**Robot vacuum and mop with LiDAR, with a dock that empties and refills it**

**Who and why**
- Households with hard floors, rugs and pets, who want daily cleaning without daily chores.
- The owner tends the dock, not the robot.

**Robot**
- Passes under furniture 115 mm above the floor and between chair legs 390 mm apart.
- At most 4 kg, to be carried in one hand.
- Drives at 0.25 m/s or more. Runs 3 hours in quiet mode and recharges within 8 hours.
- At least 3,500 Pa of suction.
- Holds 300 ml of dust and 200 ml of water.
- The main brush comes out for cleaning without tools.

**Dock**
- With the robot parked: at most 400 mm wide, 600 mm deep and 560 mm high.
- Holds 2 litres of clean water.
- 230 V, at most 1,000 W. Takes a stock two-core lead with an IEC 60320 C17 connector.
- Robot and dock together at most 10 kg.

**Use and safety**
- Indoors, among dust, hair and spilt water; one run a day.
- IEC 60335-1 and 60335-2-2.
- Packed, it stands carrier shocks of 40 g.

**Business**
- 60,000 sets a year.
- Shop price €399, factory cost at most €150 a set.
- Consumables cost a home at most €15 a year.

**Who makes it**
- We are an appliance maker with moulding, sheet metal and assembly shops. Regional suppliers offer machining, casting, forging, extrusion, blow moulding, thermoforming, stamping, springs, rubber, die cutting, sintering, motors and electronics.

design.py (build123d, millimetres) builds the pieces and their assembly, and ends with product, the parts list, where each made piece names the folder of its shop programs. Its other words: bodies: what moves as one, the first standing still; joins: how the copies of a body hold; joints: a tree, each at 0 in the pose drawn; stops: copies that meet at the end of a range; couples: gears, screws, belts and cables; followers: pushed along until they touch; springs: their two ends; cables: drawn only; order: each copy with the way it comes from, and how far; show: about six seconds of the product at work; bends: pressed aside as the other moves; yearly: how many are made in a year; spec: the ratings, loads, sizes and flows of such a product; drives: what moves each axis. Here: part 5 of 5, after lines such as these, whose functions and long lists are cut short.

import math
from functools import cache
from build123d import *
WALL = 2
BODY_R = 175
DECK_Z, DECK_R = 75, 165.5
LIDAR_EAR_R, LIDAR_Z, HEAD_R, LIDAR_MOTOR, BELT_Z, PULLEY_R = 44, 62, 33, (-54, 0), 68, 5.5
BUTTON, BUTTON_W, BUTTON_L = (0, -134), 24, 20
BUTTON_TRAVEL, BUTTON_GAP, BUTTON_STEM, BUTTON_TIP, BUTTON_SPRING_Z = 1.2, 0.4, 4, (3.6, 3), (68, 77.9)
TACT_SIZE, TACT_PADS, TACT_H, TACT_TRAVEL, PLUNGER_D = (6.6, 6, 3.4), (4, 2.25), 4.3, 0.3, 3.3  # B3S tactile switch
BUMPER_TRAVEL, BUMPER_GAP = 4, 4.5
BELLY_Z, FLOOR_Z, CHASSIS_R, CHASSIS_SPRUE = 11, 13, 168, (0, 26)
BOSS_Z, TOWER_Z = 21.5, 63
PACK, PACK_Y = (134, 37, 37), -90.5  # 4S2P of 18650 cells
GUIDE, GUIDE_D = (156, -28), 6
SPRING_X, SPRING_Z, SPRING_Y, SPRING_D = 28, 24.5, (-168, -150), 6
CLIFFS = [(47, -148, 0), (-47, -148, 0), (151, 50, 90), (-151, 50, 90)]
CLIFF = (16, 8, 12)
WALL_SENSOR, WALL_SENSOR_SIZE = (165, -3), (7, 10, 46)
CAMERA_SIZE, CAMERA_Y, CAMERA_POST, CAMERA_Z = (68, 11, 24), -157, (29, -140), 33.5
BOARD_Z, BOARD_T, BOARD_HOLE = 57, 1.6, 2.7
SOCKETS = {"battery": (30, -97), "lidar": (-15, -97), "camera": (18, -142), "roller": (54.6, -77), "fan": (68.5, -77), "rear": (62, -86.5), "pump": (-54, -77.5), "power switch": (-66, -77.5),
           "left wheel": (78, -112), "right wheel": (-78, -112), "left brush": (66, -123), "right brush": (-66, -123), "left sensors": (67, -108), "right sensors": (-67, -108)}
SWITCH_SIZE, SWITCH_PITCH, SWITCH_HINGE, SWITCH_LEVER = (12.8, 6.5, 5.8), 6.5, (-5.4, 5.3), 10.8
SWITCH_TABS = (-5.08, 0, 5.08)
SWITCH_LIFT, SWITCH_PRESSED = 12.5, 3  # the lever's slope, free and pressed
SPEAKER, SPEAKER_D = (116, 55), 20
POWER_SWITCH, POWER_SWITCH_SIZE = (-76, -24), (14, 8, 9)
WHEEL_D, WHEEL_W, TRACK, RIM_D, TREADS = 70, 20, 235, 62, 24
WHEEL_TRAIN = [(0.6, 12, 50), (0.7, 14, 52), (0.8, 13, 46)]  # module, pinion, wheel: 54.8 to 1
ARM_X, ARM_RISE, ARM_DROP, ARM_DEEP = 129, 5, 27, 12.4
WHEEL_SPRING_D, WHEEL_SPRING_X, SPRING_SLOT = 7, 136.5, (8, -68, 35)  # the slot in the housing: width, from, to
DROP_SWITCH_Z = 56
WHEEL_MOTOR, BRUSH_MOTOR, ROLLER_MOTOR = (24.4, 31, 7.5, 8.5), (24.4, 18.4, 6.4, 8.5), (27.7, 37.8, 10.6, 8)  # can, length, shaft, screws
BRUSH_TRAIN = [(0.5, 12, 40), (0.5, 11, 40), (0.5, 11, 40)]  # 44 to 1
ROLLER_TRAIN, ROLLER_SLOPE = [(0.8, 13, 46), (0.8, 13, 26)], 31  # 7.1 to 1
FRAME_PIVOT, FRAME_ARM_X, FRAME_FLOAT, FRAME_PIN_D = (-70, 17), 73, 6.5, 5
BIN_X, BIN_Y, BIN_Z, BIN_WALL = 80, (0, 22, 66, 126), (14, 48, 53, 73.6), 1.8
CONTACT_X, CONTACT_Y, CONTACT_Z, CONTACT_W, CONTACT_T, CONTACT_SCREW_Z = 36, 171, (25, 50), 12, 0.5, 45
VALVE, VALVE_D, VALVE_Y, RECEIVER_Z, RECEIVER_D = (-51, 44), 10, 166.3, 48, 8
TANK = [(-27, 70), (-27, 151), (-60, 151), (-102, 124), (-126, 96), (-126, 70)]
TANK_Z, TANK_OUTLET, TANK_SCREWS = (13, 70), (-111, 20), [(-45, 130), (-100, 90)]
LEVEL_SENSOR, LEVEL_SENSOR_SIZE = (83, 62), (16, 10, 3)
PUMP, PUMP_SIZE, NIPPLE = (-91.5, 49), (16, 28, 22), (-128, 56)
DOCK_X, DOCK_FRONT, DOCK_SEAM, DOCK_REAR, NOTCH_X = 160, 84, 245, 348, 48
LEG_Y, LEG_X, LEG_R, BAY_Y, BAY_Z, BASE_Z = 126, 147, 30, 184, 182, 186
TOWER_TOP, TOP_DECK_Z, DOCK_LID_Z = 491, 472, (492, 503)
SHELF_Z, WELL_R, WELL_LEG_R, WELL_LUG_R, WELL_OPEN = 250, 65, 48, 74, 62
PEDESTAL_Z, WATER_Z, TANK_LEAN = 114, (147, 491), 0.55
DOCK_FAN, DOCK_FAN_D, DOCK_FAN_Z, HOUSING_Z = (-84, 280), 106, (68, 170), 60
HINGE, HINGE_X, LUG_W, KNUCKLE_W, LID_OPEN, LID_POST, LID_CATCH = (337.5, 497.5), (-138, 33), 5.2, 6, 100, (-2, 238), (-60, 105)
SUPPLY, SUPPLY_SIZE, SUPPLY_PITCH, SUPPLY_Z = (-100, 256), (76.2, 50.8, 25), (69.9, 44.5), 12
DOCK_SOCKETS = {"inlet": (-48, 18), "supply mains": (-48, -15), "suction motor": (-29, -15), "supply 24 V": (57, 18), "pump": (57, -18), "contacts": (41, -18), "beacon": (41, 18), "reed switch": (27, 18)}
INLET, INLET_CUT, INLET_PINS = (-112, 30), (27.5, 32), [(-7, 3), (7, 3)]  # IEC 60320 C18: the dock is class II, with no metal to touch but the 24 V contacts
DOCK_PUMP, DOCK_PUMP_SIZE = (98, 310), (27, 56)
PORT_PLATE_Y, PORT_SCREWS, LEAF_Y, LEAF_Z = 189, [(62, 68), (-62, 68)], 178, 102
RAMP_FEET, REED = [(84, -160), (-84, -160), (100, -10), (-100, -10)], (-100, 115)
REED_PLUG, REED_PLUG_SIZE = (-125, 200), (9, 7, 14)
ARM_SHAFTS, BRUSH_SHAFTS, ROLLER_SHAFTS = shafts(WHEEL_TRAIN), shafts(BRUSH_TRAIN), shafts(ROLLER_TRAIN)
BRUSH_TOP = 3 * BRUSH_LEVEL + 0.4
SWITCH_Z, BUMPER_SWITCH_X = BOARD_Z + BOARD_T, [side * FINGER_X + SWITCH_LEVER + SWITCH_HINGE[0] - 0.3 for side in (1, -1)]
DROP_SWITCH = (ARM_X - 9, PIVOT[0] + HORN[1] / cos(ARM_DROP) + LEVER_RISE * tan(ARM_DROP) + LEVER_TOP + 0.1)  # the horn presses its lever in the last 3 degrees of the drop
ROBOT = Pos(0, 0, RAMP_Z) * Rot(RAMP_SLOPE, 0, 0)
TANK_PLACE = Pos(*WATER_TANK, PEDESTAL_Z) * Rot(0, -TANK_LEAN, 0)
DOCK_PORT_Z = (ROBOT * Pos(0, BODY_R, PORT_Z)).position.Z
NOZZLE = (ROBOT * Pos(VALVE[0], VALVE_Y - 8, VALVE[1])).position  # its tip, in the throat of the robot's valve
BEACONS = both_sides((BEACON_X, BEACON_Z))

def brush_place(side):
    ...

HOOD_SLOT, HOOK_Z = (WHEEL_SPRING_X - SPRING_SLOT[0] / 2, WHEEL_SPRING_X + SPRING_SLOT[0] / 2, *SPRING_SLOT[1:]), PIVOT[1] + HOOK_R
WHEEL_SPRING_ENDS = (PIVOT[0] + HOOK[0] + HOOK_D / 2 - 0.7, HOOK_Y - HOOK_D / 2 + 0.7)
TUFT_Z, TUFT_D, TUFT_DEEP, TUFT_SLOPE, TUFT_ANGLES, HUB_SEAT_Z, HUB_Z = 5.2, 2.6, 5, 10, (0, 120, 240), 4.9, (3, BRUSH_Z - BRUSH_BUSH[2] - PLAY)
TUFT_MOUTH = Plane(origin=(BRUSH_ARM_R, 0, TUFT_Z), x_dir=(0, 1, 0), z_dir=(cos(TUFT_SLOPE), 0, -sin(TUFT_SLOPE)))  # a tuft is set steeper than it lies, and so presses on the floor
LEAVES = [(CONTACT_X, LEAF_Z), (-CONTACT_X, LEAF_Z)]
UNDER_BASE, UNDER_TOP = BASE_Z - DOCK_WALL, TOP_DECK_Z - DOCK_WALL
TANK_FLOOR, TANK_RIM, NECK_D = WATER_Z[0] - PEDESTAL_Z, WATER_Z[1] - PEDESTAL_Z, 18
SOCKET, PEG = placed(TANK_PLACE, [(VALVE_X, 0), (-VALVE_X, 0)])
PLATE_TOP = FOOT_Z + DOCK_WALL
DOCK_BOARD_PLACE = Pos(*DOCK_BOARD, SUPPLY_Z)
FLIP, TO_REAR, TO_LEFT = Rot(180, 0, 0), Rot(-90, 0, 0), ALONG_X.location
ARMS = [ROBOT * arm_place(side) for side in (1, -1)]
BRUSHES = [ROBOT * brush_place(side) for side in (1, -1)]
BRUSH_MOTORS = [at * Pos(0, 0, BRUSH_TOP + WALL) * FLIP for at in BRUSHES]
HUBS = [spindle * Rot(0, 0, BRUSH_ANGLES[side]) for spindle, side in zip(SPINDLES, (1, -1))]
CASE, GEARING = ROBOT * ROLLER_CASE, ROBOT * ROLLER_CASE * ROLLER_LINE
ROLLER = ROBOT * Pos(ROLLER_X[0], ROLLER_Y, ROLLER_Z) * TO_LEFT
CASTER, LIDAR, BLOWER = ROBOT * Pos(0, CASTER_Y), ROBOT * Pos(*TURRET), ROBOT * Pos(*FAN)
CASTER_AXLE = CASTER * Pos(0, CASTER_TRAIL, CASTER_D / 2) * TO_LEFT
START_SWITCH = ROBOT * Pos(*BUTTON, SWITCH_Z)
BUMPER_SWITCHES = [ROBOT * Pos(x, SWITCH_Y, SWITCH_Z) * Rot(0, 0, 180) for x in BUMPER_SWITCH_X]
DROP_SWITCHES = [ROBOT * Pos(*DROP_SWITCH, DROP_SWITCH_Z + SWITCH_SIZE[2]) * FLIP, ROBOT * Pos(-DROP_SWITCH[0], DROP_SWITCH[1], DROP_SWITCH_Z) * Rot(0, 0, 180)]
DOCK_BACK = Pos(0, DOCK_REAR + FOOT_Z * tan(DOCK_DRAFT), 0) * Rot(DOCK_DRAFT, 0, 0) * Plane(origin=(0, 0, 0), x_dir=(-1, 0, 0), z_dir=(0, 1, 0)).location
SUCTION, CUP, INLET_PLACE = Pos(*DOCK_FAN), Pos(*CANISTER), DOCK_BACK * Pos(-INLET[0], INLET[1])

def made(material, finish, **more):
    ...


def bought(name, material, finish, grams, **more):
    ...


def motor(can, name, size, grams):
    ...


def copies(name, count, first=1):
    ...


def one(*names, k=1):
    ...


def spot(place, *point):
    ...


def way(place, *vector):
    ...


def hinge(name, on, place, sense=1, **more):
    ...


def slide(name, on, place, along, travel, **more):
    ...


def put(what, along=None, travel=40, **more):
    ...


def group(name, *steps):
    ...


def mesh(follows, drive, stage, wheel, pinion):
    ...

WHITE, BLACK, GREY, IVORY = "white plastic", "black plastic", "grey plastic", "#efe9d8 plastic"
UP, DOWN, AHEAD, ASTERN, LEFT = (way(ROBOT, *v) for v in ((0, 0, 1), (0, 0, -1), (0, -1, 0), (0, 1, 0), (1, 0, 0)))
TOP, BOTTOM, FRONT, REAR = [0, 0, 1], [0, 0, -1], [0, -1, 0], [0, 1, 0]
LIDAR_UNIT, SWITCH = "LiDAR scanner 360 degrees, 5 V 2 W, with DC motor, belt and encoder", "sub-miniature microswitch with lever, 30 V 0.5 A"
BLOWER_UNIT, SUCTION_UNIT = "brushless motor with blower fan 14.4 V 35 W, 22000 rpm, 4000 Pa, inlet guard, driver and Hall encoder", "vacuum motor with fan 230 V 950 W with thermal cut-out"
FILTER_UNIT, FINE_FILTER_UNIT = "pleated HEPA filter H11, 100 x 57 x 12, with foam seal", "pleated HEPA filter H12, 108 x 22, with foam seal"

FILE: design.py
MADE = {
    "Chassis": made("PC-ABS V0", BLACK), "Bottom cover": made("PC-ABS V0", BLACK),
    **{name: made("ABS", WHITE) for name in ("Upper shell", "Top panel", "Lid", "Turret cap", "Bumper", "Bumper strip", "Rear duct", "Water tank", "Water tank top", "Dock lid", "Air bridge", "Canister well", "Canister cap", "Tank cap", "Button")},
    **{name: made("ABS V0", WHITE) for name in ("Dock base", "Dock floor", "Dock tower", "Pedestal")},
    **{name: made("ABS", BLACK) for name in ("Left wheel arm", "Right wheel arm", "Left wheel housing", "Right wheel housing", "Brush gear case", "Brush gear cover", "Roller frame", "Roller gear case", "Roller gear cover",
                                             "Roller guard", "Roller core", "Roller end cap", "Mop plate", "Valve base", "Dock port")},
    **{name: made("acetal (POM)", IVORY) for name in ("Wheel pinion", "Second gear", "Brush pinion", "Brush gear", "Roller pinion", "Drive socket")},
    **{name: made("PA6", IVORY) for name in ("First gear", "Axle gear", "Brush spindle", "Roller gear")},
    **{name: made("PC", "clear") for name in ("Dock window", "Dust bin", "Bin lid")},
    "Dock tank": made("ABS", "clear"), "Canister": made("ABS", "clear"), "Cyclone": made("ABS", "#d9dde0 plastic"), "Sensor window": made("PC", "#0c0c0e plastic"), "Window pane": made("PC", "#24262a plastic"),
    "Arm cover": made("acetal (POM)", BLACK), "Wheel": made("PA6", BLACK), "Caster fork": made("PA6", BLACK), "Caster wheel": made("PA6", BLACK), "Side brush": made("PP", GREY), "Fan housing": made("PP V0", BLACK), "Return pipe": made("PVC", GREY),
    "Tyre": made("TPE", "black rubber"), "Roller sleeve": made("TPE", "grey rubber"), "Mouth bellows": made("silicone", "black rubber"), "Motor cup": made("rubber EPDM", "black rubber"),
    "Port seal": made("silicone", "grey rubber"), "Button tip": made("rubber EPDM", "grey rubber"), "Inlet flap": made("rubber EPDM", "grey rubber"), "Emptying flap": made("rubber EPDM", "grey rubber"),
    "Squeegee": made("rubber EPDM", "black rubber"), "Channel cover": made("rubber EPDM", "black rubber"),
    **{name: made("foam", "dark grey foam") for name in ("Air gasket", "Bin gasket", "Bin lid gasket", "Canister gasket", "Cap gasket", "Exhaust foam", "Exhaust filter")}, "Canister filter": made("foam", "white foam"), "Mop pad": made("felt", "grey felt"),
    "Wheel axle": made("cold-heading steel C10C", "zinc steel"), "Caster stem": made("cold-heading steel C10C", "zinc steel"),
    **{name: made("bolt steel 23MnB4", "zinc steel", folder="hinge_pin") for name in ("Hinge pin", "Caster pin")},
    **{f"{name} spring": made("stainless steel 304", "stainless steel") for name in ("Wheel", "Bumper", "Button")},
    "Charging contact": made("phosphor bronze", "nickel"), "Dock contact": made("phosphor bronze", "nickel", flexible=True),
    "Main board": made("FR4", "green plastic"), "Dock board": made("FR4", "green plastic"),
}

BOUGHT = {
    **{f"{name} screw": {"bought": "TAPPING 2.9x9.5"} for name in ("Floor", "Supply", "Housing", "Well", "Tower", "Port", "Shell", "Cover", "Tank", "LiDAR", "Wheel housing", "Brush case", "Camera", "Blower", "Duct", "Guide")},
    **{f"{name} screw": {"bought": "TAPPING 2.2x6.5"} for name in ("Dock contact", "Dock board", "Turret", "Panel", "Strip", "Board", "Arm cover", "Side brush", "Roller case", "Roller cover", "Contact")},
    **{f"{name} motor screw": {"bought": "ISO7045 M2.5x4"} for name in ("Wheel", "Brush", "Roller")},
    "Arm gear pin": {"bought": "ISO2338 2x16"}, "Roller gear pin": {"bought": "ISO2338 2x16"}, "Brush gear pin": {"bought": "ISO2338 2x14"},
    "Lid magnet": {"bought": "MAGNET 6x3"}, "Dock lid magnet": {"bought": "MAGNET 6x3"}, "Docking magnet": {"bought": "MAGNET 6x3"}, "Valve O-ring": {"bought": "ORING 5.6x1.8"}, "Foot": {"bought": "FOOT 10x1.5"},
    "Roller bearing inner ring": {"bought": "BEARING 6800"}, "Roller bearing outer ring": {"bought": "BEARING 6800"},
    "Guide washer": bought("large or penny washer ISO7093 M3, 9 x 0.8, zinc steel", "mild steel", "zinc steel", 0.35),
    "Axle bush": bought("sintered bronze bush 6 x 10 x 10", "sintered bronze", "bronze", 3.3), "Spindle bush": bought("sintered bronze bush 8 x 12 x 8", "sintered bronze", "bronze", 3.3),
    **motor("Wheel motor", "DC motor 370, 12 V 6 W, 5000 rpm, with Hall encoder", WHEEL_MOTOR, 56),
    **motor("Brush motor", "DC motor 310, 12 V 2 W, 8000 rpm", BRUSH_MOTOR, 29),
    **motor("Roller motor", "DC motor 385, 12 V 12 W, 9000 rpm", ROLLER_MOTOR, 70),
    "LiDAR base": bought(LIDAR_UNIT, "ABS", BLACK, 70), "LiDAR head": bought(LIDAR_UNIT, "ABS", BLACK, 75), "LiDAR pulley": bought(LIDAR_UNIT, "acetal", IVORY, 0.9), "LiDAR belt": bought(LIDAR_UNIT, "rubber", "black rubber", 1),
    "LiDAR bearing inner ring": bought(LIDAR_UNIT, "steel", "steel", 6), "LiDAR bearing outer ring": bought(LIDAR_UNIT, "steel", "steel", 12),
    "Blower": bought(BLOWER_UNIT, "PBT", BLACK, 125), "Blower impeller": bought(BLOWER_UNIT, "PBT", BLACK, 30),
    "Suction motor": bought(SUCTION_UNIT, "steel", "zinc steel", 620), "Suction rotor": bought(SUCTION_UNIT, "steel", "aluminium", 280),
    **{name: bought(SWITCH, "PBT", BLACK, 0.6) for name in ("Bumper switch", "Drop switch")},
    **{name: bought(SWITCH, "stainless steel", "stainless steel", 0.1) for name in ("Bumper switch lever", "Drop switch lever")},
    **{name: bought("tactile switch B3S-1000, 24 V 50 mA", "PA6", BLACK, grams) for name, grams in (("Start switch", 0.25), ("Start switch plunger", 0.05))},
    "Power switch": bought("snap-in slide switch 30 V 6 A", "PA6", BLACK, 2), "Reed switch": bought("reed switch 6 x 25, 30 V 0.5 A", "PBT", BLACK, 2),
    "Battery": bought("lithium-ion battery pack 4S2P 14.4 V 5200 mAh with protection board and thermistor", "lithium-ion cells", "blue plastic", 385),
    "Camera": bought("camera and depth sensor module 5 V 1 W", "ABS", BLACK, 26), "Camera lens": bought("camera and depth sensor module 5 V 1 W", "glass", "#10141c plastic", 0.2),
    "Depth sensor window": bought("camera and depth sensor module 5 V 1 W", "glass", "#10141c plastic", 1),
    "Cliff sensor": bought("infrared cliff sensor 3.3 V 0.07 W", "PC", BLACK, 2), "Wall sensor": bought("infrared wall sensor 3.3 V 0.07 W", "PC", BLACK, 4),
    "Infrared receiver": bought("infrared receiver 38 kHz 3.3 V", "PC", BLACK, 1), "Infrared beacon": bought("infrared LED beacon 940 nm 5 V 0.1 W", "PC", BLACK, 1),
    "Speaker": bought("voice speaker 20 mm, 8 ohm, 1 W", "steel", BLACK, 3),
    "Water pump": bought("diaphragm pump 5 V 1 W", "PP", BLACK, 16), "Dock pump": bought("diaphragm pump 24 V 4 W", "PP", WHITE, 62),
    "Refill valve": bought("check valve with funnel, 3 mm", "silicone", "grey rubber", 2), "Tank valve": bought("check valve with strainer, opens at 0.1 bar", "ABS", GREY, 9),
    "Filter": bought(FILTER_UNIT, "filter paper", "white paper", 14), "Filter seal": bought(FILTER_UNIT, "foam", "dark grey foam", 0.3),
    "Fine filter": bought(FINE_FILTER_UNIT, "filter paper", "white paper", 38), "Fine filter seal": bought(FINE_FILTER_UNIT, "foam", "dark grey foam", 0.6),
    "Level sensor": bought("capacitive water level sensor 3.3 V 0.01 W", "ABS", BLACK, 1), "Reed plug": bought("snap-in wire-to-wire connector, 2 ways, 30 V 3 A", "PA6", BLACK, 1),
    "Bristle tuft": bought("nylon bristle tuft 47 mm", "PA6", GREY, 0.3, flexible=True),
    "Dust hose": bought("wire-reinforced stretch hose 32 mm, 4 to 1", "PVC", GREY, 70, flexible=True),
    "Power supply": bought("open-frame power supply 230 V to 24 V 30 W", "FR4", "green plastic", 75), "Mains inlet": bought("IEC 60320 C18 inlet with slow fuse 250 V 6.3 A", "PA6", BLACK, 16),
}

PAIRS = [(1, "left", "Left", 1), (2, "right", "Right", -1)]  # copy, word, name, side


def wheel_steps(k, side, Side):
    out, back = way(ARMS[k - 1], 0, 0, 1), way(ARMS[k - 1], 0, 0, -1)
    return [
        group(f"{side} axle", put(one("Wheel axle", k=k)), put(one("Axle gear", k=k), out, 15)),
        group(f"{side} wheel", put(one("Wheel", k=k)), put(one("Tyre", k=k), out, 25)),
        group(f"{side} arm", put(f"{Side} wheel arm-1"), put(one("Axle bush", k=k), back, 15), put(copies("Arm gear pin", 2, 2 * k - 1), out, 20), put(one("Wheel motor", "Wheel motor shaft", k=k), back, 45),
              put(copies("Wheel motor screw", 2, 2 * k - 1), out, 20), put(one("Wheel pinion", k=k), out, 15), put(f"@{side} axle", out), put(f"@{side} wheel", back, 30), put(one("First gear", k=k), out, 15),
              put(one("Second gear", k=k), out, 15), put(one("Arm cover", k=k), out, 10), put(copies("Arm cover screw", 3, 3 * k - 2), out, 15)),
        group(f"{side} wheel housing", put(f"{Side} wheel housing-1"), put(one("Drop switch", "Drop switch lever", k=k), DOWN, 50)),
    ]


def brush_steps(k, side):
    return [
        group(f"{side} brush case", put(one("Brush gear case", k=k)), put(one("Brush motor", "Brush motor shaft", k=k), UP, 15), put(copies("Brush motor screw", 2, 2 * k - 1), DOWN, 20), put(one("Brush pinion", k=k), DOWN, 15)),
        group(f"{side} brush drive", put(one("Brush gear cover", k=k)), put(one("Spindle bush", k=k), DOWN, 12), put(copies("Brush gear pin", 2, 2 * k - 1), UP, 15), put(one("Brush spindle", k=k), UP, 25),
              put(f"Brush gear-{2 * k}", UP, 15), put(f"Brush gear-{2 * k - 1}", UP, 15), put(f"@{side} brush case", UP, 20)),
        group(f"{side} side brush", put(one("Side brush", k=k)), *(put(f"Bristle tuft-{3 * k - 2 + n}", way(HUBS[k - 1] * Rot(0, 0, a), *TUFT_MOUTH.z_dir), 12) for n, a in enumerate(TUFT_ANGLES))),
    ]


RIGHT = [-1, 0, 0]
ORDER = [
    group("port", put("Dock port-1"), put("Port seal-1", FRONT, 12), put(copies("Infrared beacon", 2), REAR, 12), put(copies("Docking magnet", 2), FRONT, 20)),
    group("suction unit", put("Fan housing-1"), put("Motor cup-1", TOP, 125), put(one("Suction motor", "Suction rotor"), TOP, 125), put("Air gasket-2", TOP, 10)),
    group("floor", put("Dock floor-1"), put(copies("Foot", 4), BOTTOM, 5), put("Power supply-1", TOP, 180), put(copies("Supply screw", 4), TOP, 180), put("Dock board-1", TOP, 180), put(copies("Dock board screw", 3), TOP, 180), put("Dock pump-1", TOP, 110)),
    group("well", put("Canister well-1"), put("Air gasket-3", TOP, 225)),
    group("tower", put("Dock tower-1"), put("Dock window-1", FRONT, 10), put("Reed switch-1", TOP, 30), put("Dock lid magnet-3", TOP, 10), put("Air gasket-6", BOTTOM, 290)),
    group("lid", put("Dock lid-1"), put(copies("Dock lid magnet", 2), BOTTOM, 20), put("Air bridge-1", BOTTOM, 15), put(copies("Air gasket", 2, 4), BOTTOM, 10)),
    group("cyclone", put("Cyclone-1"), put("Canister gasket-1", BOTTOM, 45), put("Canister filter-1", TOP, 45), put(one("Fine filter", "Fine filter seal"), TOP, 35)),
    group("canister cap", put("Canister cap-1"), put("Cap gasket-1", BOTTOM, 20)),
    group("canister", put("Canister-1"), put("@cyclone", TOP, 45), put("@canister cap", TOP, 20)),
    group("tank valve", put("Tank valve-1"), put("Valve O-ring-1", way(TANK_PLACE, 0, 0, -1), 10)),
    group("dock tank", put("Dock tank-1"), put("@tank valve", way(TANK_PLACE, 0, 0, -1)), put("Valve base-1", way(TANK_PLACE, 0, 0, -1)), put("Tank cap-1", way(TANK_PLACE, 0, 0, 1), 10)),
    put("Dock base-1"), put(copies("Foot", 4, 5), BOTTOM, 5), put("@port", path=[[0, 44, 0], [0, 0, -125]]), put(copies("Port screw", 2), FRONT, 20), put(copies("Dock contact", 2), FRONT, 20), put(copies("Dock contact screw", 2), FRONT, 20),
    put("@suction unit", BOTTOM, 190), put(copies("Housing screw", 3), BOTTOM, 190), put("Reed plug-1", TOP, 20), put("@well", TOP, 20), put(copies("Well screw", 2), TOP, 290), put("Dust hose-1", in_place="threaded"),
    put("@floor", BOTTOM, 190), put("Mains inlet-1", way(DOCK_BACK, 0, 0, 1)), put("Pedestal-1", TOP, 190), put(copies("Floor screw", 5), TOP, 25), put("Exhaust filter-1", TOP, 20), put("Return pipe-1", TOP, 20),
    put("@tower", TOP, 300), put(copies("Tower screw", 2), REAR, 15), put(copies("Well screw", 3, 3), TOP, 35),
    put("@canister", TOP, 255), put("@lid", TOP, 25), put("Hinge pin-1", RIGHT, 35), put("Hinge pin-2", LEFT, 25), put("@dock tank", way(TANK_PLACE, 0, 0, 1), 400),
    *(step for k, side, Side, _ in PAIRS for step in wheel_steps(k, side, Side) + brush_steps(k, side)),
    group("caster", put("Caster fork-1"), put("Caster wheel-1", DOWN, 25), put("Caster pin-1", LEFT, 35)),
    group("roller drive", put("Roller gear case-1"), put(one("Roller bearing inner ring", "Roller bearing outer ring"), LEFT, 15), put("Roller gear pin-1", LEFT, 20), put(one("Roller motor", "Roller motor shaft"), RIGHT, 15),
          put(copies("Roller motor screw", 2), LEFT, 15), put("Roller pinion-1", LEFT, 10), put("Drive socket-1", LEFT, 15)),
    group("roller frame", put("Roller frame-1"), put("@roller drive", LEFT, 45), put(copies("Roller case screw", 2), LEFT, 20), put("Roller gear-1", LEFT, 15), put("Roller gear cover-1", LEFT, 10),
          put(copies("Roller cover screw", 3), LEFT, 15), put("Mouth bellows-1", UP, 12)),
    group("roller", put("Roller core-1"), put("Roller sleeve-1", LEFT, 160), put(one("Roller bearing inner ring", "Roller bearing outer ring", k=2), RIGHT, 10), put("Roller end cap-1", RIGHT, 10)),
    group("duct", put("Rear duct-1"), put(copies("Charging contact", 2), ASTERN, 12), put(copies("Contact screw", 2), ASTERN, 12), put("Infrared receiver-1", ASTERN, 15), put(copies("Docking magnet", 2, 3), ASTERN, 10)),
    group("water tank", put("Water tank-1"), put("Water tank top-1", UP, 5), put("Level sensor-1", RIGHT, 5)),
    group("board", put("Main board-1"), put(one("Start switch", "Start switch plunger"), UP, 5), put(one("Bumper switch", "Bumper switch lever"), UP, 5), put(one("Bumper switch", "Bumper switch lever", k=2), UP, 5)),
    group("button", put("Button-1"), put("Button tip-1", DOWN, 5)),
    group("shell", put("Upper shell-1"), put(copies("Lid magnet", 2), UP, 10), put("Power switch-1", UP, 15), put("Turret cap-1", UP, 10), put(copies("Turret screw", 3), DOWN, 15), put("Button spring-1", UP, 12), put("@button", UP, 20), put("Top panel-1", UP, 35),
          put(copies("Panel screw", 4), DOWN, 15), put(one("LiDAR base", "LiDAR bearing inner ring", "LiDAR bearing outer ring", "LiDAR head", "LiDAR pulley", "LiDAR belt"), DOWN, 85), put(copies("LiDAR screw", 4), DOWN, 15)),
    group("bumper", put("Bumper-1"), put("Sensor window-1", AHEAD, 15), put("Window pane-1", AHEAD, 10), put("Bumper strip-1", DOWN, 10), put(copies("Strip screw", 4), DOWN, 15), put(copies("Bumper spring", 2), ASTERN, 10)),
    group("bin lid", put("Bin lid-1"), put("Bin lid gasket-1", DOWN, 20)),
    group("bin", put("Dust bin-1"), put("Inlet flap-1", UP, 25), put("Emptying flap-1", ASTERN, 10), put("Bin gasket-1", ASTERN, 10), put(one("Filter", "Filter seal"), UP, 28), put("@bin lid", UP, 18)),
    group("robot lid", put("Lid-1"), put(copies("Lid magnet", 2, 3), DOWN, 5)),
    group("mop", put("Mop plate-1"), put("Channel cover-1", UP, 15), put("Mop pad-1", DOWN, 5)),
    group("guard", put("Roller guard-1"), put("Squeegee-1", DOWN, 5)),
    group("robot", put("Chassis-1"), put(copies("Cliff sensor", 4) + one("Wall sensor", "Speaker", "Water pump", "Exhaust foam"), UP, 60), put("@caster", DOWN, 25), put("Caster stem-1", UP, 45),
          put("@left arm", UP, 70), put("@right arm", UP, 70), put("@left wheel housing", UP, 50), put("@right wheel housing", UP, 50), put(copies("Wheel housing screw", 6), UP, 50), put(copies("Wheel spring", 2), UP, 20),
          put("@left brush drive", UP, 60), put("@right brush drive", UP, 60), put(copies("Brush case screw", 6), UP, 45),
          put(one("Blower", "Blower impeller"), UP, 50), put(copies("Blower screw", 3), UP), put("Air gasket-1", UP, 20),
          put("@water tank", UP, 55), put(copies("Tank screw", 2), DOWN, 15), put("@duct", UP, 55), put(copies("Duct screw", 2), UP, 55), put("Refill valve-1", ASTERN, 30), put("@roller frame", DOWN, 55),
          put("@bumper", UP, 85), put(copies("Guide washer", 2), UP, 60), put(copies("Guide screw", 2), UP, 65),
          put(one("Camera", "Camera lens", "Depth sensor window"), UP, 50), put(copies("Camera screw", 2), UP, 55), put("@board", UP, 25), put(copies("Board screw", 4), UP, 30),
          put("@shell", UP, 65), put(copies("Shell screw", 6), DOWN, 70), put("Battery-1", DOWN, 45), put("Bottom cover-1", DOWN, 15), put(copies("Cover screw", 4), DOWN, 15),
          put("@roller", path=[[-6.3, 0, 0], way(ROBOT, 0, 0, -45)]), put("@guard", DOWN, 25), put("@left side brush", DOWN, 15), put("@right side brush", DOWN, 15), put(copies("Side brush screw", 2), DOWN, 15),
          put("@mop", DOWN, 15), put("@bin", UP, 70), put("@robot lid", UP, 30)),
    put("@robot", AHEAD, 360),
]

BODIES = {
    "dock": ["Dock base-1"],
    "dock lid": one("Dock lid", "Air bridge") + copies("Dock lid magnet", 2) + copies("Hinge pin", 2) + copies("Air gasket", 2, 4),
    "dock fan": one("Suction rotor"),
    "canister": one("Canister", "Cyclone", "Canister gasket", "Canister filter", "Fine filter", "Fine filter seal", "Cap gasket", "Canister cap"),
    "dock tank": one("Dock tank", "Valve base", "Tank cap", "Tank valve", "Valve O-ring"),
    "robot": one("Chassis", "Bottom cover", "Upper shell", "Top panel", "Turret cap", "Button spring", "Main board", "Start switch", "Power switch", "Battery", "Camera", "Camera lens", "Depth sensor window", "Wall sensor", "Infrared receiver", "Speaker",
                 "LiDAR base", "LiDAR bearing inner ring", "LiDAR belt", "Left wheel housing", "Right wheel housing", "Blower", "Air gasket", "Exhaust foam", "Rear duct", "Water tank", "Water tank top", "Refill valve", "Water pump", "Mop plate", "Mop pad",
                 "Channel cover", "Level sensor")
    + [copy for count, names in {
        2: ("Lid magnet", "Bumper spring", "Guide washer", "Bumper switch", "Drop switch", "Wheel spring", "Brush gear case", "Brush gear cover", "Brush motor", "Spindle bush", "Charging contact", "Tank screw", "Camera screw", "Duct screw", "Guide screw", "Contact screw"),
        3: ("Blower screw", "Turret screw"), 4: ("Cliff sensor", "Brush gear pin", "Cover screw", "LiDAR screw", "Panel screw", "Board screw", "Brush motor screw"), 6: ("Shell screw", "Wheel housing screw", "Brush case screw")}.items()
       for name in names for copy in copies(name, count)] + copies("Docking magnet", 2, 3),
    "button": one("Button", "Button tip"), "start switch": one("Start switch plunger"), "lid": ["Lid-1", *copies("Lid magnet", 2, 3)],
    "bin": one("Dust bin", "Bin lid", "Bin lid gasket", "Filter", "Filter seal", "Inlet flap", "Emptying flap", "Bin gasket"),
    "bumper": one("Bumper", "Bumper strip", "Sensor window", "Window pane") + copies("Strip screw", 4),
    "lidar": one("LiDAR head", "LiDAR bearing outer ring"), "lidar motor": one("LiDAR pulley"), "fan": one("Blower impeller"),
    "caster swivel": one("Caster fork", "Caster stem", "Caster pin"), "caster wheel": one("Caster wheel"),
    "roller frame": one("Roller frame", "Mouth bellows", "Roller guard", "Squeegee", "Roller gear case", "Roller gear cover", "Roller motor", "Roller gear pin", "Roller bearing outer ring", "Roller end cap")
    + ["Roller bearing inner ring-2", *copies("Roller case screw", 2), *copies("Roller cover screw", 3), *copies("Roller motor screw", 2)],
    "roller": one("Roller core", "Roller sleeve", "Drive socket", "Roller bearing inner ring") + ["Roller bearing outer ring-2"], "roller gear": one("Roller gear"), "roller motor": one("Roller motor shaft", "Roller pinion"),
}

JOINS = [
    ["Dock window-1", "Dock tower-1", "glue"], ["Air bridge-1", "Dock lid-1", "weld"], ["Reed switch-1", "Dock tower-1", "glue"], ["Return pipe-1", "Dock base-1", "glue"],
    *([pin, "Dock lid-1", "press"] for pin in copies("Hinge pin", 2)), *([foot, on, "glue"] for foot, on in zip(copies("Foot", 8), one("Dock floor") * 4 + one("Dock base") * 4)),
    *([gasket, on, "glue"] for gasket, on in zip(copies("Air gasket", 6), one("Blower", "Suction motor", "Canister well", "Air bridge", "Air bridge", "Dock tower"))),
    *([*one(a, b), how] for a, b, how in [
        ("Cyclone", "Canister", "snap"), ("Canister cap", "Cyclone", "snap"), ("Canister filter", "Cyclone", "press"), ("Valve base", "Dock tank", "weld"), ("Tank cap", "Dock tank", "rests"), ("Tank valve", "Dock tank", "glue"),
        ("Dock pump", "Dock floor", "press"), ("Mains inlet", "Dock base", "snap"), ("Motor cup", "Fan housing", "press"), ("Suction motor", "Motor cup", "press"), ("Exhaust filter", "Dock base", "glue"),
        ("Dust hose", "Dock port", "press"), ("Dust hose", "Canister well", "press"), ("Port seal", "Dock port", "press"), ("Reed plug", "Dock base", "snap"),
        ("Fine filter seal", "Cyclone", "press"), ("Canister gasket", "Cyclone", "glue"), ("Cap gasket", "Canister cap", "glue"), ("Squeegee", "Roller guard", "glue"), ("Channel cover", "Mop plate", "glue"), ("Level sensor", "Water tank", "glue"),
        ("Sensor window", "Bumper", "glue"), ("Window pane", "Sensor window", "glue"), ("Power switch", "Upper shell", "snap"), ("Wall sensor", "Chassis", "glue"), ("Speaker", "Chassis", "glue"), ("Water pump", "Chassis", "press"),
        ("Exhaust foam", "Chassis", "glue"), ("Infrared receiver", "Rear duct", "glue"), ("Refill valve", "Water tank", "press"), ("Water tank top", "Water tank", "weld"), ("Mop plate", "Chassis", "snap"), ("Mop pad", "Mop plate", "glue"),
        ("Caster stem", "Caster fork", "press"), ("Caster pin", "Caster fork", "press"), ("Mouth bellows", "Roller frame", "press"), ("Roller guard", "Roller frame", "snap"), ("Roller gear pin", "Roller gear case", "press"),
        ("Roller pinion", "Roller motor shaft", "press"), ("Roller bearing outer ring", "Roller gear case", "press"), ("Roller bearing inner ring", "Drive socket", "press"), ("Roller sleeve", "Roller core", "overmould"),
        ("Start switch", "Main board", "solder"), ("Button tip", "Button", "glue"), ("Bin lid", "Dust bin", "snap"), ("Bin lid gasket", "Bin lid", "glue"), ("Inlet flap", "Dust bin", "glue"), ("Emptying flap", "Dust bin", "glue"), ("Bin gasket", "Dust bin", "glue")]),
    ["Roller bearing outer ring-2", "Roller core-1", "press"], ["Roller bearing inner ring-2", "Roller end cap-1", "press"], *([beacon, "Dock port-1", "glue"] for beacon in copies("Infrared beacon", 2)),
    *([magnet, on, "glue"] for magnet, on in zip(copies("Lid magnet", 4), one("Upper shell") * 2 + one("Lid") * 2)), *([sensor, "Chassis-1", "glue"] for sensor in copies("Cliff sensor", 4)),
    *([magnet, on, "glue"] for magnet, on in zip(copies("Dock lid magnet", 3) + copies("Docking magnet", 4), one("Dock lid", "Dock lid", "Dock tower", "Dock port", "Dock port", "Rear duct", "Rear duct"))),
]

SWITCH_SWING, OFF_RAMP = SWITCH_LIFT - SWITCH_PRESSED, 230
JOINTS = [
    hinge("dock lid", "dock", Pos(0, *HINGE) * TO_LEFT, -1, range=[0, LID_OPEN], holds_by="hand"),  # magnets keep it shut; open, it leans past centre on its stop
    hinge("dock fan", "dock", SUCTION),
    slide("canister", "dock", CUP * Pos(0, 0, SHELF_Z), TOP, TOWER_TOP - SHELF_Z + 10, comes_out=True, lifts_off=True, after={"dock lid": LID_OPEN}),
    slide("dock tank", "dock", TANK_PLACE, way(TANK_PLACE, 0, 0, 1), TANK_RIM, comes_out=True, lifts_off=True),
    slide("robot", "dock", ROBOT, AHEAD, 95, lifts_off=True),
    slide("lid", "robot", ROBOT * Pos(0, 0, DECK_Z), UP, 90, comes_out=True, lifts_off=True, after={"robot": 90}),
    slide("bin", "robot", ROBOT * Pos(0, BIN_Y[2], BIN_Z[0]), UP, 65, comes_out=True, lifts_off=True, after={"robot": 90, "lid": 90}),
    slide("bumper", "robot", ROBOT * Pos(0, GUIDE[1], BOSS_Z), ASTERN, BUMPER_TRAVEL),
    slide("button", "robot", ROBOT * Pos(*BUTTON, BUTTON_SPRING_Z[0]), DOWN, BUTTON_TRAVEL), slide("start switch", "robot", START_SWITCH * Pos(0, 0, TACT_SIZE[2]), DOWN, TACT_TRAVEL),
    hinge("lidar", "robot", LIDAR), hinge("lidar motor", "robot", LIDAR * Pos(*LIDAR_MOTOR)), hinge("fan", "robot", BLOWER),
    hinge("caster swivel", "robot", CASTER), hinge("caster wheel", "caster swivel", CASTER_AXLE),
    hinge("roller frame", "robot", ROBOT * Pos(0, *FRAME_PIVOT) * TO_LEFT, range=[0, FRAME_FLOAT]),
    hinge("roller", "roller frame", ROLLER), hinge("roller gear", "roller frame", GEARING * Pos(ROLLER_SHAFTS[1], 0)), hinge("roller motor", "roller frame", GEARING),
]
STOPS = [
    {"joint": "dock lid", "at": 0, "between": one("Dock lid", "Dock tower")}, {"joint": "dock lid", "at": LID_OPEN, "between": one("Dock lid", "Dock tower")},
    *({"joint": "bumper", "at": at, "between": one("Bumper strip", "Chassis")} for at in (0, BUMPER_TRAVEL)),
    *({"joint": "start switch", "at": at, "between": one("Start switch plunger", "Start switch")} for at in (0, TACT_TRAVEL)),
    {"joint": "button", "at": 0, "between": one("Button", "Top panel")}, {"joint": "button", "at": BUTTON_TRAVEL, "between": one("Button", "Upper shell")},
    {"joint": "roller frame", "at": 0, "between": one("Roller frame", "Bottom cover")}, {"joint": "roller frame", "at": FRAME_FLOAT, "between": one("Roller frame", "Upper shell")},
]
COUPLES = [
    {"follows": "lidar motor", "drive": "lidar", "between": one("LiDAR pulley", "LiDAR head"), "belt": "LiDAR belt-1"},
    mesh("roller gear", "roller", ROLLER_TRAIN[1], "Drive socket-1", "Roller gear-1"), mesh("roller motor", "roller gear", ROLLER_TRAIN[0], "Roller gear-1", "Roller pinion-1"),
]
DRIVES = [
    {"joint": "roller", "by": one("Roller motor", "Roller motor shaft"), "rated": 0.06, "peak": 0.3, "speed": 7200},
    {"joint": "lidar", "by": one("LiDAR base", "LiDAR pulley"), "rated": 0.005, "peak": 0.02, "speed": 1800},
    {"joint": "fan", "by": one("Blower", "Blower impeller"), "rated": 0.012, "peak": 0.03, "speed": 132000},
    {"joint": "dock fan", "by": one("Suction motor", "Suction rotor"), "rated": 0.16, "peak": 0.5, "speed": 210000},
]
FOLLOWERS = [{"joint": "start switch", "between": one("Start switch plunger", "Button tip"), "toward": -1}]
SPRINGS = [{"copy": "Button spring-1", **{end: [body, spot(ROBOT, *BUTTON, z)] for end, body, z in zip(("from", "to"), ("robot", "button"), BUTTON_SPRING_Z)}}]

for k, side, Side, sign in PAIRS:
    arm, brush, hood = ARMS[k - 1], BRUSHES[k - 1], f"{Side} wheel housing-1"
    upper, lower = copies("Brush gear", 2, 2 * k - 1)
    BODIES |= {
        f"{side} arm": [f"{Side} wheel arm-1", *one("Arm cover", "Wheel motor", "Axle bush", k=k), *copies("Arm gear pin", 2, 2 * k - 1), *copies("Wheel motor screw", 2, 2 * k - 1), *copies("Arm cover screw", 3, 3 * k - 2)],
        f"{side} wheel motor": one("Wheel motor shaft", "Wheel pinion", k=k), f"{side} first gear": one("First gear", k=k), f"{side} second gear": one("Second gear", k=k), f"{side} wheel": one("Wheel axle", "Axle gear", "Wheel", "Tyre", k=k),
        f"{side} brush motor": one("Brush motor shaft", "Brush pinion", k=k), f"{side} upper brush gear": [upper], f"{side} lower brush gear": [lower],
        f"{side} brush": one("Brush spindle", "Side brush", "Side brush screw", k=k) + copies("Bristle tuft", 3, 3 * k - 2),
        f"{side} bumper switch": one("Bumper switch lever", k=k), f"{side} drop switch": one("Drop switch lever", k=k),
    }
    JOINS += [[*one(a, b, k=k), "press"] for a, b in [("Wheel pinion", "Wheel motor shaft"), ("Axle gear", "Wheel axle"), ("Wheel", "Wheel axle"), ("Brush pinion", "Brush motor shaft"), ("Spindle bush", "Brush gear cover")]]
    JOINS += [[*one("Tyre", "Wheel", k=k), "overmould"], [f"Bumper switch-{k}", "Main board-1", "solder"], [f"Drop switch-{k}", hood, "glue"]]
    JOINS += [[part, f"{Side} wheel arm-1", "press"] for part in [f"Axle bush-{k}", *copies("Arm gear pin", 2, 2 * k - 1)]]
    JOINS += [[pin, f"Brush gear cover-{k}", "press"] for pin in copies("Brush gear pin", 2, 2 * k - 1)] + [[tuft, f"Side brush-{k}", "press"] for tuft in copies("Bristle tuft", 3, 3 * k - 2)]
    JOINTS += [
        hinge(f"{side} arm", "robot", arm, -sign, range=[0, ARM_DROP], lifted=True, after={"robot": OFF_RAMP}),
        *(hinge(f"{side} {name}", f"{side} arm", arm * Pos(x, 0), sign) for name, x in zip(("wheel motor", "first gear", "second gear", "wheel"), ARM_SHAFTS)),
        *(hinge(f"{side} {name}", "robot", brush * Pos(x, 0), -sign) for name, x in zip(("brush motor", "upper brush gear", "lower brush gear", "brush"), BRUSH_SHAFTS)),
        hinge(f"{side} bumper switch", "robot", BUMPER_SWITCHES[k - 1] * Pos(*SWITCH_HINGE), range=[-SWITCH_SWING, 0]),
        hinge(f"{side} drop switch", "robot", DROP_SWITCHES[k - 1] * Pos(*SWITCH_HINGE), range=[-SWITCH_SWING, 0]),
    ]
    STOPS += [{"joint": f"{side} arm", "at": 0, "between": [f"Arm cover-{k}", hood]}, {"joint": f"{side} arm", "at": ARM_DROP, "between": [f"{Side} wheel arm-1", hood]}]
    COUPLES += [
        mesh(f"{side} second gear", f"{side} wheel", WHEEL_TRAIN[2], *one("Axle gear", "Second gear", k=k)), mesh(f"{side} first gear", f"{side} second gear", WHEEL_TRAIN[1], *one("Second gear", "First gear", k=k)),
        mesh(f"{side} wheel motor", f"{side} first gear", WHEEL_TRAIN[0], *one("First gear", "Wheel pinion", k=k)),
        mesh(f"{side} lower brush gear", f"{side} brush", BRUSH_TRAIN[2], f"Brush spindle-{k}", lower), mesh(f"{side} upper brush gear", f"{side} lower brush gear", BRUSH_TRAIN[1], lower, upper),
        mesh(f"{side} brush motor", f"{side} upper brush gear", BRUSH_TRAIN[0], upper, f"Brush pinion-{k}"),
    ]
    FOLLOWERS += [{"joint": f"{side} bumper switch", "between": [f"Bumper switch lever-{k}", "Bumper-1"], "toward": 1}, {"joint": f"{side} drop switch", "between": [f"Drop switch lever-{k}", f"{Side} wheel arm-1"], "toward": 1}]
    SPRINGS += [
        {"copy": f"Wheel spring-{k}", **{end: [body, spot(ROBOT, sign * WHEEL_SPRING_X, y, HOOK_Z)] for end, body, y in zip(("from", "to"), (f"{side} arm", "robot"), WHEEL_SPRING_ENDS)}},
        {"copy": f"Bumper spring-{k}", **{end: [body, spot(ROBOT, sign * SPRING_X, y, SPRING_Z)] for end, body, y in zip(("from", "to"), ("bumper", "robot"), SPRING_Y)}},
    ]
    DRIVES += [
        {"joint": f"{side} wheel", "by": one("Wheel motor", "Wheel motor shaft", k=k), "rated": 0.15, "peak": 0.8, "speed": 480},
        {"joint": f"{side} brush", "by": one("Brush motor", "Brush motor shaft", k=k), "rated": 0.03, "peak": 0.15, "speed": 1080},
    ]

# Supply rails
#   230 V, 4.5 A: inlet with slow fuse -> dock board (varistor, X capacitor) -> 24 V power supply, and through the 16 A relay K1 with its snubber -> suction motor (thermal cut-out inside)
#   24 V, 1.25 A: power supply -> dock board -> dock pump and charging contacts (a MOSFET each), relay coil (a MOSFET, and the lid's reed switch in series), and 5 V for controller and beacons
#   14.4 V, 5 A: battery (protection, thermistor) -> fuse -> power switch -> main board; a charger chip, which starts by itself on the contacts' 24 V, charges it at 1 A up to 16.8 V
#   5 V, 2 A (step-down): navigation module with radio, LiDAR, camera, water pump, speaker.  3.3 V, 0.6 A: controller, gyroscope, encoders, infrared and level sensors
# Loads, each on the cable of its name
#   wheels: DRV8871 bridges that limit at 2.1 A, with the Hall encoders on the same cable.  roller: a MOSFET, shunt and resettable fuse.  side brushes: a MOSFET and a resettable fuse each.  water pump: a MOSFET
#   fan: its own driver, with PWM in and speed out.  LiDAR (serial) and camera (USB): the navigation module.  cliff, wall, level, drop and bumper sensors: controller inputs
#   There is no stop button: the power switch cuts every drive.
# The dock talks to the robot by its beacons, and the robot to the dock by load pulses on the contacts. The dock pumps only while the robot asks, until the level sensor says full.

PLUG_PITCH, MAINS_PITCH = 2, 3.96  # JST PH and VH


def cable(d, place, *points, on="robot", end_on=None, finish="black rubber", leaves=None, enters=None):
    """A cable through points; it leaves the first and enters the last along the ways given, else straight."""
    stations = [Vector(*p) for p in points]
    steps = [(b - a).normalized() for a, b in zip(stations, stations[1:])]
    headings = [leaves or steps[0], *((a + b).normalized() for a, b in zip(steps, steps[1:])), enters or steps[-1]]
    bodies = [on] * (len(points) - 1) + [end_on or on]
    return {"d": d, "finish": finish, "through": [[body, spot(place, *p), way(place, *h)] for body, p, h in zip(bodies, points, headings)]}


def lead(socket, d, *points, side=1, **more):
    """From a socket of the main board, up under the deck and on."""
    x, y = SOCKETS[socket]
    return cable(d, ROBOT, *((side * p[0], *p[1:]) for p in [(side * x, y, SWITCH_Z), *points]), leaves=TOP, **more)


def dock_lead(socket, d, *points, **more):
    u, v = DOCK_SOCKETS[socket]
    return cable(d, Pos(), spot(DOCK_BOARD_PLACE, u, v, BOARD_T), spot(DOCK_BOARD_PLACE, u, v, BOARD_T + 10), *points, on="dock", **more)


def twin(route, ends=(None, None), pitch=PLUG_PITCH):
    """A red and a black wire side by side along a route; each ends on its own terminal, where those are given."""
    across, wires = Vector(1, 1, 1), ([], [])
    gaps = [pitch, *[route["d"] + 0.2] * (len(route["through"]) - 2), pitch]
    for (body, at, heading), gap in zip(route["through"], gaps):
        along = Vector(*heading).normalized()
        across = (across - along * across.dot(along)).normalized()
        for wire, side in zip(wires, (1, -1)):
            wire.append([body, list(Vector(*at) + across * side * gap / 2), heading])
    for wire, end in zip(wires, ends):
        wire[-1][1] = end or wire[-1][1]
    return [{"d": route["d"], "finish": finish, "through": wire} for wire, finish in zip(wires, ("red plastic", "black rubber"))]


def terminals(place, motor):
    return [spot(place, side * 0.33 * motor[0], 0, -motor[1] - 3) for side in (1, -1)]


def beside_bin(x, z):
    return [(x, -62, z), (x, -20, z), (x, 24, z)]


TO_TAIL = [(88, 80, 62), (87, 118, 61), (72, 138, 57)]
CABLES = [
    lead("battery", 2.6, (26, -96, 67), (16, -93, 68), (9, -90, 62), (6, -84, 56), (5, -72, 55), (14, -61, 55), (27, -63, 57), (34, -73, 58.5), (36, -82, BELLY_Z + 2.6 + PACK[2]), enters=BOTTOM),  # its slack lets the pack come out to be unplugged
    lead("power switch", 2.6, (-70, -68, 68), (-75, -53, 62), (-76, -35, 57), (*POWER_SWITCH, DECK_Z + 1 - POWER_SWITCH_SIZE[2]), enters=TOP),
    *twin(lead("lidar", 1.2, (-15, -93, 63), (-15, -85.5, 60), (-18, -78, 55), (-30, -52, 55), (-18, -34, 55), (-5, -46, 55), (-6, -62, 56), (-6, -68, LIDAR_Z), enters=TOP)),  # its slack lets the shell lift
    lead("camera", 1.2, (18, -149, 65), (18, -156, CAMERA_Z + CAMERA_SIZE[2]), enters=BOTTOM),
    *twin(lead("roller", 1.3, (46, -71, 66), (38, -66, 60), (26, -60, 53), (34.2, -56.4, 45.1), end_on="roller frame", enters=LEFT), terminals(GEARING, ROLLER_MOTOR)),
    lead("fan", 2.6, (74, -72, 69), *beside_bin(87, 66), (88, 48, 52), (89, 57, 30), (87, 68, 20), (85, 78, 20), (83.3, 81.7, 20)),
    *twin(lead("rear", 1, (72, -80, 70), *beside_bin(91, 70), (98, 44, 60), (114, 53, 36), (116, 55, 24), (*SPEAKER, FLOOR_Z + 4)), [spot(ROBOT, SPEAKER[0] + x, SPEAKER[1], FLOOR_Z + 4) for x in (4, -4)]),

    lead("rear", 1.6, (72, -81, 68), *beside_bin(91, 68), *TO_TAIL, (44, 146, 54), (37, 152, 38), (38, 157, 27.5), (38, CONTACT_Y - 7, 25.3), enters=REAR),
    lead("rear", 1.6, (72, -82, 68), *beside_bin(91, 66), *((x + 2, y + 1, z) for x, y, z in TO_TAIL), (20, 152, 55), (-22, 155, 48), (-36, 155, 33), (-38, CONTACT_Y - 7, 25.3), enters=REAR),
    lead("rear", 1.6, (70, -82, 66.5), *beside_bin(91, 64), *((x - 1, y - 1, z - 2) for x, y, z in TO_TAIL), (20, 146, 50), (4, 151, 48), (0, 158, RECEIVER_Z), (0, BODY_R - 13, RECEIVER_Z)),
    *twin(lead("pump", 1.1, (-60, -71, 70), (-76, -66, 70), *beside_bin(-89, 68), (-89, 33, 55), (-91, 47, 43), (-91.5, 49, 39), (*PUMP, FLOOR_Z + PUMP_SIZE[2]))),
    lead("left sensors", 1.6, (74, -104, 70), (95, -96, 70), *beside_bin(98, 70), (104, 44, 68), (146, 45, 66), (161, 22, 66), (165, 4, 66), (*WALL_SENSOR, FLOOR_Z + WALL_SENSOR_SIZE[2]), enters=BOTTOM),
    lead("right sensors", 1.6, (-74, -104, 70), (-95, -96, 70), *beside_bin(-98, 70), (-104, 46, 68), (-128, 58, 66), (-133, 74, 63), (TANK[-1][0] - 1.4, LEVEL_SENSOR[0] - LEVEL_SENSOR_SIZE[0] / 2, LEVEL_SENSOR[1])),
    cable(5, ROBOT, (TANK_OUTLET[0], TANK[0][1] - 6, TANK_OUTLET[1]), (-117, 48, 33), (-116, 50, 49), (-104, 56, 54), (PUMP[0], PUMP[1] + 8, FLOOR_Z + PUMP_SIZE[2] + 5), finish="clear", leaves=FRONT, enters=BOTTOM),
    cable(5, ROBOT, (PUMP[0], PUMP[1] - 8, FLOOR_Z + PUMP_SIZE[2] + 5), (-94, 42, 54), (-110, 47, 62), (-126, 54, 48), (*NIPPLE, FLOOR_Z + 9), finish="clear", leaves=TOP, enters=BOTTOM),
    *twin(dock_lead("inlet", 2.4, (-78, 332, 40), (-88, 314, 48), (-104, 298, 44), (-112, 303, 35), (INLET[0], DOCK_REAR - 32.3, INLET[1] + 3), enters=REAR), [spot(INLET_PLACE, *tab, -32) for tab in INLET_PINS], MAINS_PITCH),
    dock_lead("suction motor", 4, (-52, 297, 37), (-42, 280, 33), (-37, 254, 26), (-43, 233, 38), (-62, 228, 50), (-82, 244, 47), (-84, 266, 45), (*DOCK_FAN, 58), (*DOCK_FAN, DOCK_FAN_Z[0])),  # its slack lets it be plugged in before the floor goes on
    dock_lead("supply mains", 3.5, (-82, 298, 34), (-98, 291, 30), (-117, 289, 26), (-134, 276, 34), (-133, 260, 40), (SUPPLY[0] - 33, SUPPLY[1] - 4, SUPPLY_Z + 11), enters=BOTTOM),
    dock_lead("supply 24 V", 3, (27, 330, 36), (12, 314, 40), (-10, 296, 44), (-44, 268, 46), (-62, 257, 38), (SUPPLY[0] + 33, SUPPLY[1] - 2, SUPPLY_Z + 11), enters=BOTTOM),
    *twin(dock_lead("pump", 1.3, (28, 298, 40), (18, 288, 68), (14, 274, 100), (20, 262, 119), (31, 250, 100), (46, 230, 52), (75, 230, 14), (88, 244, 10), (91, 262, 13), (DOCK_PUMP[0], DOCK_PUMP[1] - DOCK_PUMP_SIZE[0] / 2, 22), enters=REAR)),
    *(dock_lead("contacts", 1.6, (11 + 2 * side, 296, 38), (1 + 4 * side, 280, 80), (2 + 12 * side, 270, 150), (25 * side, 253, 168), (33 * side, 230, 150), (x, 208, z + 12), (x, 194, z + 6.5), (x, 186, z + 6.5), (x, 181, z + 6), (x, LEAF_Y, z + 3.6))
      for side, (x, z) in zip((1, -1), LEAVES)),
    *(wire for side, (x, z) in zip((1, -1), BEACONS) for wire in twin(dock_lead("beacon", 1.1, (14 + 2 * side, 332, 42), (12 + 2 * side, 306, 68), (8 + 2 * side, 282, 95), (16 + 2 * side, 270, 140), (27 + 2 * side, 252, 154), (27 + 2 * side, 222, 138 - 3 * side),
                                                                               (x + 4, 208, z + 8), (x, 198, z), (x, PORT_PLATE_Y + WALL, z)))),
    *twin(dock_lead("reed switch", 1.1, (-1, 332, 42), (-6, 306, 68), (-12, 280, 95), (-17, 262, 130), (-27, 232, 135), (-60, 206, 132), (-100, 200, 128), (-122, 200, 150), (*REED_PLUG, BASE_Z - REED_PLUG_SIZE[2]), enters=TOP)),
    *twin(cable(1.1, Pos(), (*REED_PLUG, BASE_Z + 8), (-125, 195, 225), (-90, 170, 250), (-130, 150, 285), (-80, 150, 320), (-130, 145, 355), (-80, 135, 390), (-102, 118, 430), (*REED, UNDER_TOP - 3),
                on="dock", leaves=TOP, enters=TOP)),  # its slack lets it be plugged in before the tower goes on
    cable(5, Pos(), (*SOCKET, PEDESTAL_Z - 11), (136, 292, 70), (140, 286, 35), (130, 290, 16), (122, 316, 18), (128, 330, 50), (122, 324, 86), (109, 314, 88), (DOCK_PUMP[0] + 7, DOCK_PUMP[1], PLATE_TOP + DOCK_PUMP_SIZE[1] + 7),
          on="dock", finish="clear", leaves=BOTTOM, enters=BOTTOM),  # its slack lets it be pushed on before the pedestal goes on
    cable(5, Pos(), (DOCK_PUMP[0] - 7, DOCK_PUMP[1], PLATE_TOP + DOCK_PUMP_SIZE[1] + 7), (91, 293, 86), (97, 268, 68), (100, 259, 41), (101, 243, 36), (98, 229, 40), (78, 208, 40), (20, 204, 30), (-20, 206, 30), (-42, 211, 44), (-51, 212, 68),
          (NOZZLE.X, PORT_PLATE_Y + 9, NOZZLE.Z), on="dock", finish="clear", leaves=TOP, enters=FRONT),
]
for k, side, _, sign in PAIRS:
    terminal, tab = (brush_place(sign) * Pos(0.33 * BRUSH_MOTOR[0], 0, BRUSH_TOP + WALL + BRUSH_MOTOR[1] + 2)).position, DROP_SWITCH_Z + 0.25 + (SWITCH_SIZE[2] - 0.5) * (sign > 0)
    CABLES += [
        lead(f"{side} wheel", 2.6, (85, -108, 68), (94, -98, 64), (93, -84, 54), (85, -75, 40), (ARM_X - WHEEL_MOTOR[1] - 2.7, -73, 30), side=sign, end_on=f"{side} arm", enters=[sign, 0, 0]),
        *twin(lead(f"{side} brush", 1.1, (74, -122, 68), (88, -123, 66), (89, -123, 60), (86, -124, 56), (abs(terminal.X), terminal.Y, terminal.Z), side=sign), terminals(BRUSH_MOTORS[k - 1], BRUSH_MOTOR)[::sign]),  # the right motor is wired the other way round, so that both brushes sweep inward
        lead(f"{side} sensors", 1.6, (63, -116, 68), (57, -140, 66), (55, -153, 58), (49, -151, 38), (*CLIFFS[0][:2], 28), (*CLIFFS[0][:2], BELLY_Z + 1 + CLIFF[2]), side=sign),
        lead(f"{side} sensors", 1.6, (74, -103, 68), (93, -95, 68), *beside_bin(95, 68), (104, 43, 64), (138, 48, 48), (*CLIFFS[2][:2], 29), (*CLIFFS[2][:2], BELLY_Z + 1 + CLIFF[2]), side=sign),
        *twin(lead(f"{side} sensors", 1, (74, -102, 66), (91, -95, 66), (93, -60, 66), (96, -34, 67), (103, -28.5, 67.5), (110, -27.5, (tab + 67.5) / 2), (DROP_SWITCH[0] - 5.7, DROP_SWITCH[1] + 5.5, tab), side=sign),
              [spot(DROP_SWITCHES[k - 1], x, -5, 0.25) for x in SWITCH_TABS[:2]]),
    ]

SWEEP = {"left brush": 1440, "right brush": 1440, "roller": 3600, "lidar": 1800, "fan": 7200}
ROLL_OUT = round(math.degrees(88 / (WHEEL_D / 2)))

product = {
    "name": "Robot vacuum and mop with LiDAR, with emptying and refilling dock",
    "yearly": 60000,
    "pieces": {name: {"folder": name.lower().replace(" ", "_"), **piece} for name, piece in MADE.items()} | BOUGHT,
    "bodies": BODIES, "joins": JOINS, "joints": JOINTS, "stops": STOPS, "couples": COUPLES, "followers": FOLLOWERS, "springs": SPRINGS, "drives": DRIVES,
    "bends": [one("Mouth bellows", "Dust bin"), one("Roller sleeve", "Dock base"), *(one("Dock contact", "Charging contact", k=k) for k in (1, 2))],
    "cables": CABLES, "order": ORDER,
    "show": [
        {"move": {"button": BUTTON_TRAVEL}, "seconds": 0.2}, {"move": {"button": 0}, "seconds": 0.2},
        {"move": {"lidar": 720}, "seconds": 0.6, "steady": True},
        {"move": {"left wheel": ROLL_OUT, "right wheel": ROLL_OUT, "robot": 88, **SWEEP}, "seconds": 2, "steady": True},
        {"move": {"bumper": BUMPER_TRAVEL}, "seconds": 0.3},
        {"move": {"bumper": 0, "left wheel": 0, "right wheel": 0, "robot": 0, **{name: 2 * turn for name, turn in SWEEP.items()}}, "seconds": 2, "steady": True},
        {"move": {"dock fan": 7200}, "seconds": 0.6, "steady": True},
        {"move": {"dock lid": 80}, "seconds": 0.8}, {"move": {"dock lid": 0}, "seconds": 0.7},
    ],
    "spec": {"grams": 8600, "volts": 230, "watts": 1000, "run_hours": 3,  # the mass is an estimate: 3.6 kg robot and 5 kg dock
             "flows": [{"of": "air", "in": [0, PORT_PLATE_Y - 5, DOCK_PORT_Z], "out": [*DOCK_FAN, BASE_Z - 6]}]},  # from the dock's port through the cyclone to its fan
}
